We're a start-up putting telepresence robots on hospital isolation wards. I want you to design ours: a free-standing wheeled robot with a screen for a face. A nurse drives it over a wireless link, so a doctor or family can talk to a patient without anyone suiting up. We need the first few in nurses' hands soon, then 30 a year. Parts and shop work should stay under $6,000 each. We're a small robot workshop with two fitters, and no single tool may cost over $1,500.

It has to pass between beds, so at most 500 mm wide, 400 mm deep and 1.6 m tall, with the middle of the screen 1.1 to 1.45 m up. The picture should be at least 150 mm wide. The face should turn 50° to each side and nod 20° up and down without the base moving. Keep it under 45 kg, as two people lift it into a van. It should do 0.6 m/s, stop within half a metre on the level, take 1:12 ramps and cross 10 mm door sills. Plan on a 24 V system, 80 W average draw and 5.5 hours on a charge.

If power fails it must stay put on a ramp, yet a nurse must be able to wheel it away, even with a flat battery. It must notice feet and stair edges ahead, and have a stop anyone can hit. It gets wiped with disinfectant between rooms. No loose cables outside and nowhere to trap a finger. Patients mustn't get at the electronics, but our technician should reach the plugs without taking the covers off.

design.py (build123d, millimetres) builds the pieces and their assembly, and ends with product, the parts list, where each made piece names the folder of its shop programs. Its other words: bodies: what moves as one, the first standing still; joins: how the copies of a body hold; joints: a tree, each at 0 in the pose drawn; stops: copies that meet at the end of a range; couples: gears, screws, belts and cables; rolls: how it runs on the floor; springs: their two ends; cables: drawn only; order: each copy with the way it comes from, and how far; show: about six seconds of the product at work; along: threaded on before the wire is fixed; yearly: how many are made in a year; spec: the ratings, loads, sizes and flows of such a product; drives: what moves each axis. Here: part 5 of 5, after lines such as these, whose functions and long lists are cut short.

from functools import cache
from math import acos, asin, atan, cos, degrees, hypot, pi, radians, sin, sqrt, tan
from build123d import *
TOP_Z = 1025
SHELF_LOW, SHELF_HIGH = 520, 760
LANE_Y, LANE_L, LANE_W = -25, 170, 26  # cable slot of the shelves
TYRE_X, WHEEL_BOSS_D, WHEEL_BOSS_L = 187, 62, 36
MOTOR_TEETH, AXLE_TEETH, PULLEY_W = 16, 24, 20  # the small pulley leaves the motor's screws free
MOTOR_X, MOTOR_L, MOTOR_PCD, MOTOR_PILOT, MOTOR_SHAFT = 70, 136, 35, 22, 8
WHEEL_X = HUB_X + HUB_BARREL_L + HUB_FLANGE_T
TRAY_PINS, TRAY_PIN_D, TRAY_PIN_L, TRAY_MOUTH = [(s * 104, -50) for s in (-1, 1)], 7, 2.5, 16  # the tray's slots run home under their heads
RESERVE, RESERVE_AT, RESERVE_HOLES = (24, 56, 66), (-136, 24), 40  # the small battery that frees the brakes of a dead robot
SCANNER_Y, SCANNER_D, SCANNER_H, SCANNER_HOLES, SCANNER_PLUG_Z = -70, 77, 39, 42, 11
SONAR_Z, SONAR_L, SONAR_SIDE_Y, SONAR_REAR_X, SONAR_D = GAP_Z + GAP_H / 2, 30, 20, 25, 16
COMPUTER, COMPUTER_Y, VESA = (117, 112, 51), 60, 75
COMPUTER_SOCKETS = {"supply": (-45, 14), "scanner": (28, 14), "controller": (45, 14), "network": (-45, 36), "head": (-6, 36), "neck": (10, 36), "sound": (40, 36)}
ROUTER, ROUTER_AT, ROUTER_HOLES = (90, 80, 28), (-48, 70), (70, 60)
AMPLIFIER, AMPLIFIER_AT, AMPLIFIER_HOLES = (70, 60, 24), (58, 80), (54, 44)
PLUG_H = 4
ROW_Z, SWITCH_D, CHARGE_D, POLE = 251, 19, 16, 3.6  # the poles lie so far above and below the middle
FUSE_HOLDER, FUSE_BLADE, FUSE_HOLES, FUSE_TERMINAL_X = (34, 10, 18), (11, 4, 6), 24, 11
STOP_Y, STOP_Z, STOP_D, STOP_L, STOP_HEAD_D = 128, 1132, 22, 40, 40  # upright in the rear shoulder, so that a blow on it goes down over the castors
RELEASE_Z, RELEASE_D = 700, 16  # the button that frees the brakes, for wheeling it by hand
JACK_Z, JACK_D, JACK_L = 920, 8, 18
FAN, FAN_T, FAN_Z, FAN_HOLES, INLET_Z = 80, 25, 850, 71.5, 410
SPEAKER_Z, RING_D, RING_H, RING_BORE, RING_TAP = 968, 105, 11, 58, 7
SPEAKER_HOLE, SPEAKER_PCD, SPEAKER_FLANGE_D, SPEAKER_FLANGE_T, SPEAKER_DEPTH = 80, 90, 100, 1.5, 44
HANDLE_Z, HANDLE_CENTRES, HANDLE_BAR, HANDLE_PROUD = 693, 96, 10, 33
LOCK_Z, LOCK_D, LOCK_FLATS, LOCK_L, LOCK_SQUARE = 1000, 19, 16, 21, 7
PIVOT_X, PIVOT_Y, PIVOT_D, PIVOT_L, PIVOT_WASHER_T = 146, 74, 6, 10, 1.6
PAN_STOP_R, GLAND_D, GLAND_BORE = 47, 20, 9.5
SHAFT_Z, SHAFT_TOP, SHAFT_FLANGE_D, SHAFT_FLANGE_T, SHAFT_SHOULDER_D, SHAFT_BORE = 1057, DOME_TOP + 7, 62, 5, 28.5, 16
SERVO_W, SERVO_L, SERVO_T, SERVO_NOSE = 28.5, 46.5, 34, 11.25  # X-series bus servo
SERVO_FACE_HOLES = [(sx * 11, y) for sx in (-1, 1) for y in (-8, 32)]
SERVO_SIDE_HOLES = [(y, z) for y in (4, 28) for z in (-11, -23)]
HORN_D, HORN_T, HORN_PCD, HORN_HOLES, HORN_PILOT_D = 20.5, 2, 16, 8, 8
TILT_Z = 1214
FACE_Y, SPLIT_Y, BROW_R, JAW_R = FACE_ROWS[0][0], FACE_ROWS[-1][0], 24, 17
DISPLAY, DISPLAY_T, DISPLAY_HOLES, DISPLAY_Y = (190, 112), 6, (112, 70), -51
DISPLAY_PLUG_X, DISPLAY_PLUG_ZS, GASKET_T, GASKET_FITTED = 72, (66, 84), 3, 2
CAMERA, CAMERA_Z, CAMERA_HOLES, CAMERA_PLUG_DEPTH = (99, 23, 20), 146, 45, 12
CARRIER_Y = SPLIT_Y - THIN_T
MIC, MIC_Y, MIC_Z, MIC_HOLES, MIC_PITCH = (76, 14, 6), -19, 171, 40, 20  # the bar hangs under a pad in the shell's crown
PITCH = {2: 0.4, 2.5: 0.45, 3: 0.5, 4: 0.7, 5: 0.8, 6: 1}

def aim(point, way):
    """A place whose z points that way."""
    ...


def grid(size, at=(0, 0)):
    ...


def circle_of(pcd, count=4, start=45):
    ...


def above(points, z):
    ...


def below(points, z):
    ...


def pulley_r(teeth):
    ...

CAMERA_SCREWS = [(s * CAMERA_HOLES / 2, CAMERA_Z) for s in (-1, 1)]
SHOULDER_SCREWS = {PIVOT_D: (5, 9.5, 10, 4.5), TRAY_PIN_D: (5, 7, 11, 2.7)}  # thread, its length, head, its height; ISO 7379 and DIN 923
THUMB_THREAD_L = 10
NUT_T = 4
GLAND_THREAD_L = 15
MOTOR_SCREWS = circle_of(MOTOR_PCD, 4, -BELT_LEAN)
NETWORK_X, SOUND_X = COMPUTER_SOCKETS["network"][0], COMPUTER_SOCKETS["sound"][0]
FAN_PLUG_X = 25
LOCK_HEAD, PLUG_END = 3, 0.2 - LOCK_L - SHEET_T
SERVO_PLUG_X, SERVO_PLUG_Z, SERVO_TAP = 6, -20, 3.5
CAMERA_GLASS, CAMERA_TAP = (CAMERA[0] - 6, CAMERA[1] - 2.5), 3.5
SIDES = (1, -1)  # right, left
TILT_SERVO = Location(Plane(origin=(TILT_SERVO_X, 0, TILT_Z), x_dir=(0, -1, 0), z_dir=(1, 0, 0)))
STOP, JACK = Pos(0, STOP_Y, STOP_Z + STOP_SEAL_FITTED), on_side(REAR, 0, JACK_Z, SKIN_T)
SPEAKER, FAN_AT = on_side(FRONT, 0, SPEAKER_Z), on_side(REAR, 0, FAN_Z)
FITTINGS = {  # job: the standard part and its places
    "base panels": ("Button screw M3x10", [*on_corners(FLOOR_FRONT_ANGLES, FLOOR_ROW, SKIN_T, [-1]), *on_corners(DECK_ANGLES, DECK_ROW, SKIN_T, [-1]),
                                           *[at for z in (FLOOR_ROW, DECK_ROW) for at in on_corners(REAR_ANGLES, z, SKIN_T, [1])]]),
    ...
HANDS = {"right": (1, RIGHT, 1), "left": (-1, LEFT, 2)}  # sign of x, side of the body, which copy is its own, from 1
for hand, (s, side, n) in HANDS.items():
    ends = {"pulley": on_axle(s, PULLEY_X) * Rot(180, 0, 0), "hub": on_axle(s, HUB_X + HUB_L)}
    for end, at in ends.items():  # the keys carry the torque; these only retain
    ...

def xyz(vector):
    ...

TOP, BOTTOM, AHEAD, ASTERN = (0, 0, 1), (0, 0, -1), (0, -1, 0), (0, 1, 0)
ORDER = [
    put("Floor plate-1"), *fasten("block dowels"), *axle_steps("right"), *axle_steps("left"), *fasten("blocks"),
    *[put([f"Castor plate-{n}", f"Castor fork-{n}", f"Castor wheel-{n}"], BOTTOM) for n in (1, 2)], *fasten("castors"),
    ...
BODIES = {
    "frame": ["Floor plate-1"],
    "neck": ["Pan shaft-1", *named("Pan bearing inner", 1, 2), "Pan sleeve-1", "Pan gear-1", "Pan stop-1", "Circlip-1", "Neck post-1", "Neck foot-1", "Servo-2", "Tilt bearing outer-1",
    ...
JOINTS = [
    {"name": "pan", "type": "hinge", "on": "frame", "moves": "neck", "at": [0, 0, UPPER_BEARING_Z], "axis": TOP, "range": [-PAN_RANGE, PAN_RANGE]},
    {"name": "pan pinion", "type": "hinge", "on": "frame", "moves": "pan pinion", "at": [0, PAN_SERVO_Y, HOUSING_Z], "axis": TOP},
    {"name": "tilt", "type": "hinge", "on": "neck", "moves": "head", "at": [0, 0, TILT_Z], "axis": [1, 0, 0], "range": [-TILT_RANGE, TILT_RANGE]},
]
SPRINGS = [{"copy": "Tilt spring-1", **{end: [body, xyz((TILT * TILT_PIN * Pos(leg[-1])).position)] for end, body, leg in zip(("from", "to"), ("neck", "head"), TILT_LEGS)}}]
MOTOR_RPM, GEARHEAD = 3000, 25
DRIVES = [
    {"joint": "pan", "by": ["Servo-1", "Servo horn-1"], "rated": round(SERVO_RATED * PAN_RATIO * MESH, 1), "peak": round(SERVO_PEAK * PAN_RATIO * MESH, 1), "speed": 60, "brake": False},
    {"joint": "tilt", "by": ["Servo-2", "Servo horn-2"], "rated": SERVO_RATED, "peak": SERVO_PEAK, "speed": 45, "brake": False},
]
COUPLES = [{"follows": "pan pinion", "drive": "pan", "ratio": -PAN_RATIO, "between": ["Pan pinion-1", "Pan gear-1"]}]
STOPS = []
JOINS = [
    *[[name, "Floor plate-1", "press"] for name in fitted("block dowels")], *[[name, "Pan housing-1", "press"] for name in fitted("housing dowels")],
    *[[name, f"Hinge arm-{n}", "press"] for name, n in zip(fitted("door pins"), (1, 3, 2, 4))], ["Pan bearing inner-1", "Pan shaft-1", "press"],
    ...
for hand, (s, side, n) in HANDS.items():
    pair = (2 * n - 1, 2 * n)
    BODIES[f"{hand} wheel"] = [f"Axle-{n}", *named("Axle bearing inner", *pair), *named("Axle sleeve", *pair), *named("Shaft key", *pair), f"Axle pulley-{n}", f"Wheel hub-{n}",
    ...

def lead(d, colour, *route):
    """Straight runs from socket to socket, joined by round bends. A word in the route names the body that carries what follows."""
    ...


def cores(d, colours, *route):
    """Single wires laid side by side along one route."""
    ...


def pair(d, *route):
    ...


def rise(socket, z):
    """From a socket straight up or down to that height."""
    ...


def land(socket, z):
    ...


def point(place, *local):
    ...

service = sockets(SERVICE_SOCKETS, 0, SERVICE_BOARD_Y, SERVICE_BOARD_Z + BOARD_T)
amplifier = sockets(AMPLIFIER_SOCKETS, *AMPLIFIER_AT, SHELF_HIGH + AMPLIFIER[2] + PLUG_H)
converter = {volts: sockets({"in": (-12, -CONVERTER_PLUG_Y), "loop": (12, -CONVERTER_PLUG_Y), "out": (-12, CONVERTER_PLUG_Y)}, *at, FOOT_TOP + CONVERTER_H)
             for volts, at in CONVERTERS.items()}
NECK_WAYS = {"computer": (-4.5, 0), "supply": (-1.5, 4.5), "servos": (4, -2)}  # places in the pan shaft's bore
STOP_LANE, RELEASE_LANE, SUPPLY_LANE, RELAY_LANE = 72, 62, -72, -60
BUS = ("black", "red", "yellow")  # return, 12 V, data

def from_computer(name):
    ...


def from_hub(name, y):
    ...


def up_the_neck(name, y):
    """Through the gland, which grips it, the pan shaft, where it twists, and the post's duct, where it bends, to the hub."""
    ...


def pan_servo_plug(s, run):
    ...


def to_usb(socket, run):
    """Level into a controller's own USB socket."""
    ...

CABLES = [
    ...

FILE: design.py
    *pair(2.6, *from_computer("supply"), (COMPUTER_SOCKETS["supply"][0], LANE_Y, 470), *land(converter[19]["out"], 430)),  # 19 V
    *pair(3, *rise(converter[12]["out"], 420), *rise((SUPPLY_LANE, LANE_Y, 480), 800), *land(service["supply"], 800)),  # 12 V
    lead(5, "blue", *from_computer("network"), (NETWORK_X, LANE_Y, SHELF_HIGH + ROUTER[2] / 2), (NETWORK_X, ROUTER_AT[1] - ROUTER[1] / 2 - PLUG_H, SHELF_HIGH + ROUTER[2] / 2)),  # Ethernet
    lead(3.5, "black", *from_computer("sound"), (SOUND_X, LANE_Y, SHELF_HIGH + AMPLIFIER[2] / 2), (SOUND_X, AMPLIFIER_AT[1] - AMPLIFIER[1] / 2 - PLUG_H, SHELF_HIGH + AMPLIFIER[2] / 2)),  # sound
    lead(3.5, "black", *from_computer("neck"), (COMPUTER_SOCKETS["neck"][0], LANE_Y, 845), *land(to_usb(service["computer"], -26)[0], 845), to_usb(service["computer"], -26)[1]),  # neck controller
    *pair(1.8, *rise(service["router"], 815), *land((*ROUTER_AT, SHELF_HIGH + ROUTER[2] + PLUG_H), 815)),  # router
    *pair(1.8, *rise(service["amplifier"], 815), *land(amplifier["supply"], 815)),  # amplifier
    *pair(1.4, *rise(service["fan"], 790), *land(point(FAN_AT, -FAN_PLUG_X, -FAN / 2 - PLUG_H, -FAN_T / 2), 790)),  # fan
    *pair(1.8, *rise(amplifier["speaker"], 880), (0, -70, 930), (0, -70, SPEAKER_Z), point(SPEAKER, 0, 0, -SPEAKER_DEPTH)),  # speaker
    lead(3, "black", *rise(amplifier["earphones"], JACK_Z), (0, 110, JACK_Z), point(JACK, 0, 0, -JACK_L)),  # earphones
    lead(4.5, "black", *from_computer("head"), (COMPUTER_SOCKETS["head"][0], LANE_Y, 900), *up_the_neck("computer", 0)),  # USB-C to the head
    *pair(1.8, *rise(service["head"], 860), (-22, 25, 860), *up_the_neck("supply", 7)),  # 12 V to the head
    *cores(1.5, BUS, *rise(service["servos"], 880), (-SERVO_PLUG_X, pan_servo_plug(1, 18)[1][1], 1000), *pan_servo_plug(1, 18)[::-1]),  # servo bus
    *cores(1.5, BUS, *pan_servo_plug(-1, 18), (SERVO_PLUG_X, pan_servo_plug(1, 18)[1][1], TOP_Z + 23), *rise((*NECK_WAYS["servos"], TOP_Z + 23), SHAFT_Z),
         "neck", (*NECK_WAYS["servos"], SHAFT_TOP - 20), *land(point(TILT_SERVO, SERVO_PLUG_X, SERVO_L - SERVO_NOSE + 1.5, SERVO_PLUG_Z), SHAFT_TOP)),  # on to the tilt servo
    *[lead(d, "black", "head", *from_hub(name, -6), (DISPLAY_PLUG_X, -6, TILT_Z + z), (DISPLAY_PLUG_X, SPLIT_Y + 2, TILT_Z + z))
      for d, name, z in zip((4, 3), ("video", "touch"), DISPLAY_PLUG_ZS)],  # display
    lead(3.5, "black", "head", *from_hub("camera", -6), *[(x, y, TILT_Z + CAMERA_Z) for x, y in ((69, -6), (69, FACE_Y + CAMERA_PLUG_DEPTH), (CAMERA[0] / 2 + PLUG_H, FACE_Y + CAMERA_PLUG_DEPTH))]),  # camera
    lead(3, "black", "head", *from_hub("microphones", 3), (0, 3, TILT_Z + 120), *land((0, MIC_Y, TILT_Z + MIC_Z - MIC[2] - 2), TILT_Z + 145)),  # microphones
]


def made(name, material, finish, **words):
    return {name: {"folder": name.lower().replace(" ", "_"), "material": material, "finish": finish, **words}}


def bought(name, what, finish, material, grams, threads=(), **words):
    return {name: {"bought": what, "finish": finish, "material": material, "grams": grams, **({"threads": list(threads)} if threads else {}), **words}}


def tapped(d, depth, spots, pitch=None, male=False):
    """Threads that run down -z from these places."""
    return [{"male": male, "d": d, "pitch": pitch or PITCH[d], "from": xyz(at.position), "to": xyz((at * Pos(0, 0, -depth)).position)} for at in spots]


def barrel(d, length=11, pitch=1):
    return tapped(d, length, [Pos()], pitch, male=True)


ALLOY, SHEET_ALLOY, STEEL, STAINLESS = "aluminium 6061-T6", "aluminium 5052-H32", "mild steel S235", "stainless steel 304"
WHITE, BLACK, BLACK_PAINT = "white plastic", "black plastic", "black paint"
GEARMOTOR = f"DC motor 24 V 60 W {MOTOR_RPM} rpm, 0.062 N m/A, with 42 mm planetary gearhead {GEARHEAD}:1, keyed shaft, spring-applied brake 0.05 N m 5 W and encoder"
SERVO = "bus servo 12 V 2.3 A, 4.1 N m, 353:1, absolute encoder (XM430-W350)"
WHEEL, CASTOR, LOCK = "drive wheel 170 x 28 with grey rubber tread", "swivel castor 75 mm, 50 kg, soft tread", "cam lock 19 x 20, quarter turn, with its key"
STOP_SWITCH, DEPTH_CAMERA = "emergency stop 22 mm, latching, 2 NC, 24 V 3 A, IP65", "stereo depth camera USB 5 V 3.5 W (D415)"
DOOR_CATCH = "magnetic catch 20 N with its steel plate"
STANDARD = {"Button screw": "ISO7380", "Cap screw": "ISO4762", "Countersunk screw": "ISO10642", "Set screw": "ISO4026", "Dowel": "ISO2338", "Standoff": "STANDOFF",
            "Clinch nut": "CLINCH", "Insert": "INSERT", "Nylon washer": "NYLON", "Lock nut": "ISO10511", "Stud": "STUD"}  # screws that touch only metal are set with medium threadlocker
PIECES = [
    made("Floor plate", STEEL, BLACK_PAINT), made("Base deck", ALLOY, "aluminium"), made("Foot plate", ALLOY, "aluminium"), made("Top plate", ALLOY, "aluminium"),
    made("Base post", "aluminium 6063-T6", "aluminium"), made("Upright", "aluminium 6063-T6", "aluminium"), made("Spacer", ALLOY, BLACK_PAINT),
    made("Computer shelf", SHEET_ALLOY, "aluminium"), made("Upper shelf", SHEET_ALLOY, "aluminium"), made("Board tray", SHEET_ALLOY, "aluminium"),
    made("Battery tray", STEEL, "zinc steel"), made("Battery strap", STEEL, "zinc steel"), made("Battery pad", "foam", "dark grey foam"),
    made("Gap liner", "ABS", BLACK), made("Gap ceiling", "ABS", BLACK), made("Band", "ABS", BLACK), made("Gap wall", "ABS", BLACK), made("Right base panel", "ABS", WHITE), made("Left base panel", "ABS", WHITE),
    made("Rear base panel", "ABS", WHITE), made("Left rear panel", "ABS", WHITE), made("Rear hatch", "ABS", WHITE), made("Column panel", "ABS", WHITE), made("Dome", "ABS", WHITE),

    made("Base strip", "ABS", BLACK), made("Switch strip", "ABS", BLACK), made("Front strip", "ABS", BLACK), made("Rear strip", "ABS", BLACK), made("Strip rib", "ABS", BLACK),
    made("Door", "ABS", BLACK), made("Door liner", SHEET_ALLOY, "aluminium"), made("Hinge arm", ALLOY, "aluminium"), made("Lock cam", "structural steel S355", "zinc steel"),
    made("Speaker ring", "acetal (POM)", BLACK), made("Speaker box", "PA12", BLACK),
    made("Bearing block", ALLOY, "aluminium"), made("Bearing cover", SHEET_ALLOY, "aluminium"), made("Axle", "steel C45", "blackened steel"),
    made("Axle sleeve", "stainless steel 303", "stainless steel"), made("Wheel hub", ALLOY, "aluminium"), made("Motor bracket", STEEL, "zinc steel"),
    made("Pulley guard", "PA12", BLACK), made("Belt guard", SHEET_ALLOY, BLACK_PAINT), made("Tip foot", "structural steel S355", BLACK_PAINT), made("Stop bracket", "PA12", WHITE),
    made("Door stiffener", "aluminium 6063-T6", "aluminium"),
    made("Neck deck", SHEET_ALLOY, "aluminium"), made("Pan housing", ALLOY, "aluminium"), made("Pan shaft", ALLOY, "aluminium"), made("Pan sleeve", ALLOY, "aluminium"),
    made("Pan gear", ALLOY, "aluminium"), made("Pan pinion", "brass C360", "brass"), made("Pan stop", STEEL, "zinc steel"), made("Tilt pin", "stainless steel 303", "stainless steel"),
    made("Neck post", "PA12", BLACK_PAINT), made("Neck foot", "PA12", BLACK_PAINT), made("Tilt guard", "PA12", BLACK_PAINT), made("Yoke", "PA12", WHITE),
    made("Head bezel", "PA12", BLACK_PAINT), made("Head shell", "PA12", BLACK_PAINT), made("Head carrier", SHEET_ALLOY, "aluminium"), made("Screen gasket", "foam", "black foam"),
    made("Power board", "FR4", "green plastic"), made("Service board", "FR4", "green plastic"),

    bought("Wheel", WHEEL, BLACK, "PA6-GF30", 260), bought("Tyre", WHEEL, "#a9b0ad rubber", "rubber", 200),
    bought("Gearmotor", GEARMOTOR, "zinc steel", STEEL, 900, tapped(4, 8, above(MOTOR_SCREWS, 0))), bought("Gearmotor shaft", GEARMOTOR, "steel", "steel C45", 15),
    bought("Motor pulley", "timing pulley HTD 5M, 16 teeth, without flanges, bore 8 with keyway", "aluminium", ALLOY, 20,
           tapped(4, pulley_r(MOTOR_TEETH) - MOTOR_SHAFT / 2, [aim((-pulley_r(MOTOR_TEETH), 0, PULLEY_W / 2), (-1, 0, 0))])),
    bought("Axle pulley", "timing pulley HTD 5M, 24 teeth, two flanges, bore 12 with keyway", "aluminium", ALLOY, 48),
    bought("Belt", "timing belt HTD 300-5M-15", "black rubber", "rubber CR", 17), bought("Shaft key", "parallel key DIN 6885 A 4 x 4 x 14", "steel", "steel C45", 2),
    bought("Castor plate", CASTOR, "zinc steel", STEEL, 120), bought("Castor fork", CASTOR, "zinc steel", STEEL, 130), bought("Castor wheel", CASTOR, "grey rubber", "PA6", 100),
    *[{f"{name} bearing {ring}": {"bought": f"BEARING {size}"}} for name, size in (("Axle", "6001"), ("Pan", "6805"), ("Tilt", "686")) for ring in ("inner", "outer")],
    bought("Circlip", "circlip DIN 471 25 x 1.2", "blackened steel", "spring steel", 2, flexible=True),
    bought("Axle wave washer", "wave spring washer for a 28 bearing bore, 0.3 thick, 3 high free, 90 N at 1", "blackened steel", "spring steel", 0.5, flexible=True),
    bought("Pan wave washer", "wave spring washer for a 37 bearing bore, 0.3 thick, 3 high free, 60 N at 1", "blackened steel", "spring steel", 0.7, flexible=True),
    bought("Tilt spring", "torsion spring, music wire 1.9, 5 left-hand coils of 13.5, 10.7 N mm a degree, wound up 27 degrees as fitted", "blackened steel", "spring steel", 5.2),
    bought("Door catch", DOOR_CATCH, BLACK, "ABS", 14), bought("Catch plate", DOOR_CATCH, "zinc steel", STEEL, 2.4),
    bought("Corner bracket", "corner bracket 28 x 28 for 20 mm profile", "aluminium", "aluminium A380", 16),
    bought("Grommet", "split rubber grommet for a 30 mm hole in 3 mm sheet", "black rubber", "rubber EPDM", 6),
    bought("Edge trim", "rubber edge trim for 3 mm sheet", "black rubber", "rubber EPDM", 6),
    bought("Cable gland", "split cable gland M20 x 1.5 with long thread", BLACK, "PA6", 14, barrel(GLAND_D, GLAND_THREAD_L, 1.5)),
    bought("Gland nut M20", "gland nut M20 x 1.5", BLACK, "PA6", 2, tapped(GLAND_D, NUT_T, [Pos()], 1.5)),
    bought("Handle", "bar pull 96 mm centres", "stainless steel", STAINLESS, 90, tapped(4, 10, below([(0, s * HANDLE_CENTRES / 2) for s in (-1, 1)], 0))),
    bought("Lock body", LOCK, "chrome", "zinc", 22, barrel(LOCK_D, LOCK_L - 1)),
    bought("Lock plug", LOCK, "chrome", "zinc", 20, tapped(4, 8, below([(0, 0)], PLUG_END))), bought("Door key", LOCK, "nickel", "brass C360", 6),
    *[bought(name, "key fob on a split ring", *words) for name, *words in (("Key ring", "nickel", "spring steel", 1), ("Key fob", "#c8384a plastic", "ABS", 6))],
    bought("Battery", "LiFePO4 battery 25.6 V 20 Ah with BMS protection 30 A and thermistor", "dark blue plastic", "ABS", 5600),
    bought("Reserve battery", "NiMH battery pack 21.6 V 0.3 Ah with polyfuse, in a screw-on case", "dark grey plastic", "ABS", 160,
           tapped(4, 7, below([(0, s * RESERVE_HOLES / 2) for s in SIDES], 0))),
    *[bought(name, f"blade fuse 32 V {amps} A in a screw-on holder", BLACK, "PA6", 10, tapped(3, 7, above([(s * FUSE_HOLES / 2, 0) for s in SIDES], 0)))
      for name, amps in (("Main fuse", 25), ("Charge fuse", 7.5))],
    bought("Tray socket", "keyed panel socket XT60, 30 A, with two signal pins", "yellow plastic", "PA6", 12, tapped(3, 7, above([(s * FUSE_HOLES / 2, 0) for s in SIDES], 0))),
    bought("Release button", "momentary push button 16 mm, 2 NO, 24 V 2 A", "stainless steel", STAINLESS, 14, barrel(RELEASE_D)),
    bought("Motor driver", "two-channel DC motor driver 6-34 V, 2 x 15 A, with encoder and enable inputs and heat sink; its limits are set to 4.6 A forward, 1 A backing, 0.8 A braking",
           "dark green plastic", "FR4", 65),
    bought("Main switch", "rocker switch 2-pole 30 V 25 A, 19 mm", BLACK, "PA6", 15, barrel(SWITCH_D)),
    bought("Charge socket", "charging socket GX16, 4 pins, 30 V 7 A", "nickel", "zinc", 15, barrel(CHARGE_D)),
    bought("Earphone socket", "earphone socket 3.5 mm, panel mount", "nickel", "brass C360", 4, barrel(JACK_D)),
    bought("Stop switch", STOP_SWITCH, "yellow plastic", "PA6", 35, barrel(STOP_D)), bought("Stop button", STOP_SWITCH, "red plastic", "PA6", 15),
    bought("Stop seal", "flat sealing washer 22 x 38 x 1", "black rubber", "rubber EPDM", 1),
    bought("Laser scanner", "2D laser scanner USB 5 V 2 W", BLACK, "PC", 190, tapped(3, 7, below(grid((SCANNER_HOLES, SCANNER_HOLES)), 0))),
    bought("Sonar", "ultrasonic proximity sensor M16, I2C, 5 V 15 mA", BLACK, "ABS", 14, barrel(SONAR_D, SONAR_L - 2)),
    bought("Drop sensor", "time-of-flight floor sensor, 8 x 8 zones over 60 x 60 degrees, with its own processor and analogue output, 5 V 100 mA", BLACK, "ABS", 6),
    bought("Computer converter", "DC-DC converter 24 V to 19 V 5 A, potted, with heat sink", "aluminium", "aluminium A380", 290),
    bought("Service converter", "DC-DC converter 24 V to 12 V 10 A, potted, with heat sink", "aluminium", "aluminium A380", 290),
    bought("Computer", "mini computer 19 V 40 W with its own fan and Wi-Fi, VESA 75", "dark grey paint", ALLOY, 750, tapped(4, 7, below(grid((VESA, VESA)), 0))),
    bought("Router", "LTE router 12 V 5 W", "grey paint", ALLOY, 230, tapped(3, 7, below(grid(ROUTER_HOLES), 0))),
    bought("Amplifier", "USB audio amplifier 12 V 10 W with earphone output", BLACK_PAINT, ALLOY, 120, tapped(3, 7, below(grid(AMPLIFIER_HOLES), 0))),
    bought("Speaker", "full-range loudspeaker 100 mm, 4 ohm 10 W", "#22262e plastic", STEEL, 380),
    bought("Fan", "fan 80 x 25, 12 V 1.5 W", BLACK, "PBT-GF30", 75),
    bought("Servo", SERVO, BLACK_PAINT, ALLOY, 76, tapped(2.5, SERVO_TAP, [*above(SERVO_FACE_HOLES, 0), *[aim((s * SERVO_W / 2, y, z), (s, 0, 0)) for s in (-1, 1) for y, z in SERVO_SIDE_HOLES]])),
    bought("Servo horn", SERVO, BLACK_PAINT, ALLOY, 6, tapped(2, HORN_T + 3, above(circle_of(HORN_PCD, HORN_HOLES), HORN_T))),
    bought("Display", "8 inch touch display, HDMI and USB, 5 V 3 W", "#b9d6de plastic", "glass", 280, tapped(3, 7.5, below(grid(DISPLAY_HOLES), DISPLAY_Y - CARRIER_Y))),
    bought("Camera", DEPTH_CAMERA, "aluminium", ALLOY, 68, tapped(3, CAMERA_TAP, below([(x, 0) for x, _ in CAMERA_SCREWS], -CAMERA[2]))),
    bought("Camera glass", DEPTH_CAMERA, BLACK, "glass", 4),
    bought("Microphones", "USB microphone array, 4 in line, 5 V 0.5 W", BLACK, "ABS", 12),
    bought("Microphone seal", "acoustic vent 9 x 2, IP67: ePTFE membrane on a self-adhesive foam ring", "black foam", "foam", 0.05),
    bought("Head hub", "powered USB-C hub with HDMI, 12 V 2 W", "grey paint", ALLOY, 50),
    bought("End washer M5", "large washer ISO 7093 M5", "zinc steel", STEEL, 1.5), bought("End washer M4", "large washer ISO 7093 M4", "zinc steel", STEEL, 0.8),
    bought("Locking screw M5x12", "button screw M5 x 12 with locking patch, DIN 267-28", "stainless steel", STAINLESS, 2.6, barrel(5, 12, PITCH[5])),
    bought("Slot nut M5", "slot nut M5 with spring ball, for a 6 mm slot", "zinc steel", STEEL, 2, tapped(5, 4.4, [Pos(0, 0, -0.8)])),
    *[bought(name, what, "blackened steel", "bolt steel 23MnB4", grams, barrel(*SHOULDER_SCREWS[d][:2], PITCH[SHOULDER_SCREWS[d][0]]))
      for name, what, d, grams in (("Shoulder screw 6x10", "shoulder screw ISO 7379 6 x 10, M5", PIVOT_D, 6),
                                   ("Tray pin", "low-head shoulder screw 7 x 2.5, M5, to DIN 923 with a hexagon socket", TRAY_PIN_D, 4))],
    bought("Thumb screw M4x10", "knurled thumb screw DIN 464 M4 x 10", "zinc steel", STEEL, 8, barrel(4, THUMB_THREAD_L, PITCH[4])),
    *[bought(f"Panel nut M{d}", f"panel nut M{d} x 1", "nickel", "brass C360", 4, tapped(d, NUT_T, [Pos()], 1)) for d in (JACK_D, SONAR_D, LOCK_D, STOP_D)],
    *[{piece: {"bought": f"{STANDARD[kind]} {size}", **({"finish": "stainless steel"} if kind == "Button screw" else {})}} for piece, _ in FITTINGS.values() for kind, _, size in [piece.rpartition(" ")] if kind in STANDARD],
]

product = {
    "name": "Hospital telepresence robot",
    "yearly": 30,
    "pieces": {name: words for piece in PIECES for name, words in piece.items()},
    "bodies": BODIES,
    "joins": JOINS,
    "joints": JOINTS,
    "stops": STOPS,
    "springs": SPRINGS,
    "couples": COUPLES,
    "drives": DRIVES,
    "rolls": {"along": AHEAD, "wheels": [[f"{hand} {joint}", f"{tyre}-{n}"] for hand, (_, _, n) in HANDS.items() for joint, tyre in (("wheel", "Tyre"), ("castor wheel", "Castor wheel"))]},
    "cables": CABLES,
    "order": ORDER,
    "show": [
        {"move": {"roll": 500}, "seconds": 1.8},
        {"move": {"pan": 50, "tilt": 20}, "seconds": 1},
        {"move": {"tilt": -15}, "seconds": 0.8},
        {"move": {"pan": -50, "tilt": 15}, "seconds": 1.6},
        {"move": {"pan": 0, "tilt": 0, "roll": 800}, "seconds": 1.3},
    ],
    "spec": {"size": [2 * (WHEEL_X + WHEEL_BOSS_L), None, 1400], "grams": 37500, "volts": 24, "watts": 80, "run_hours": 5.5},
}
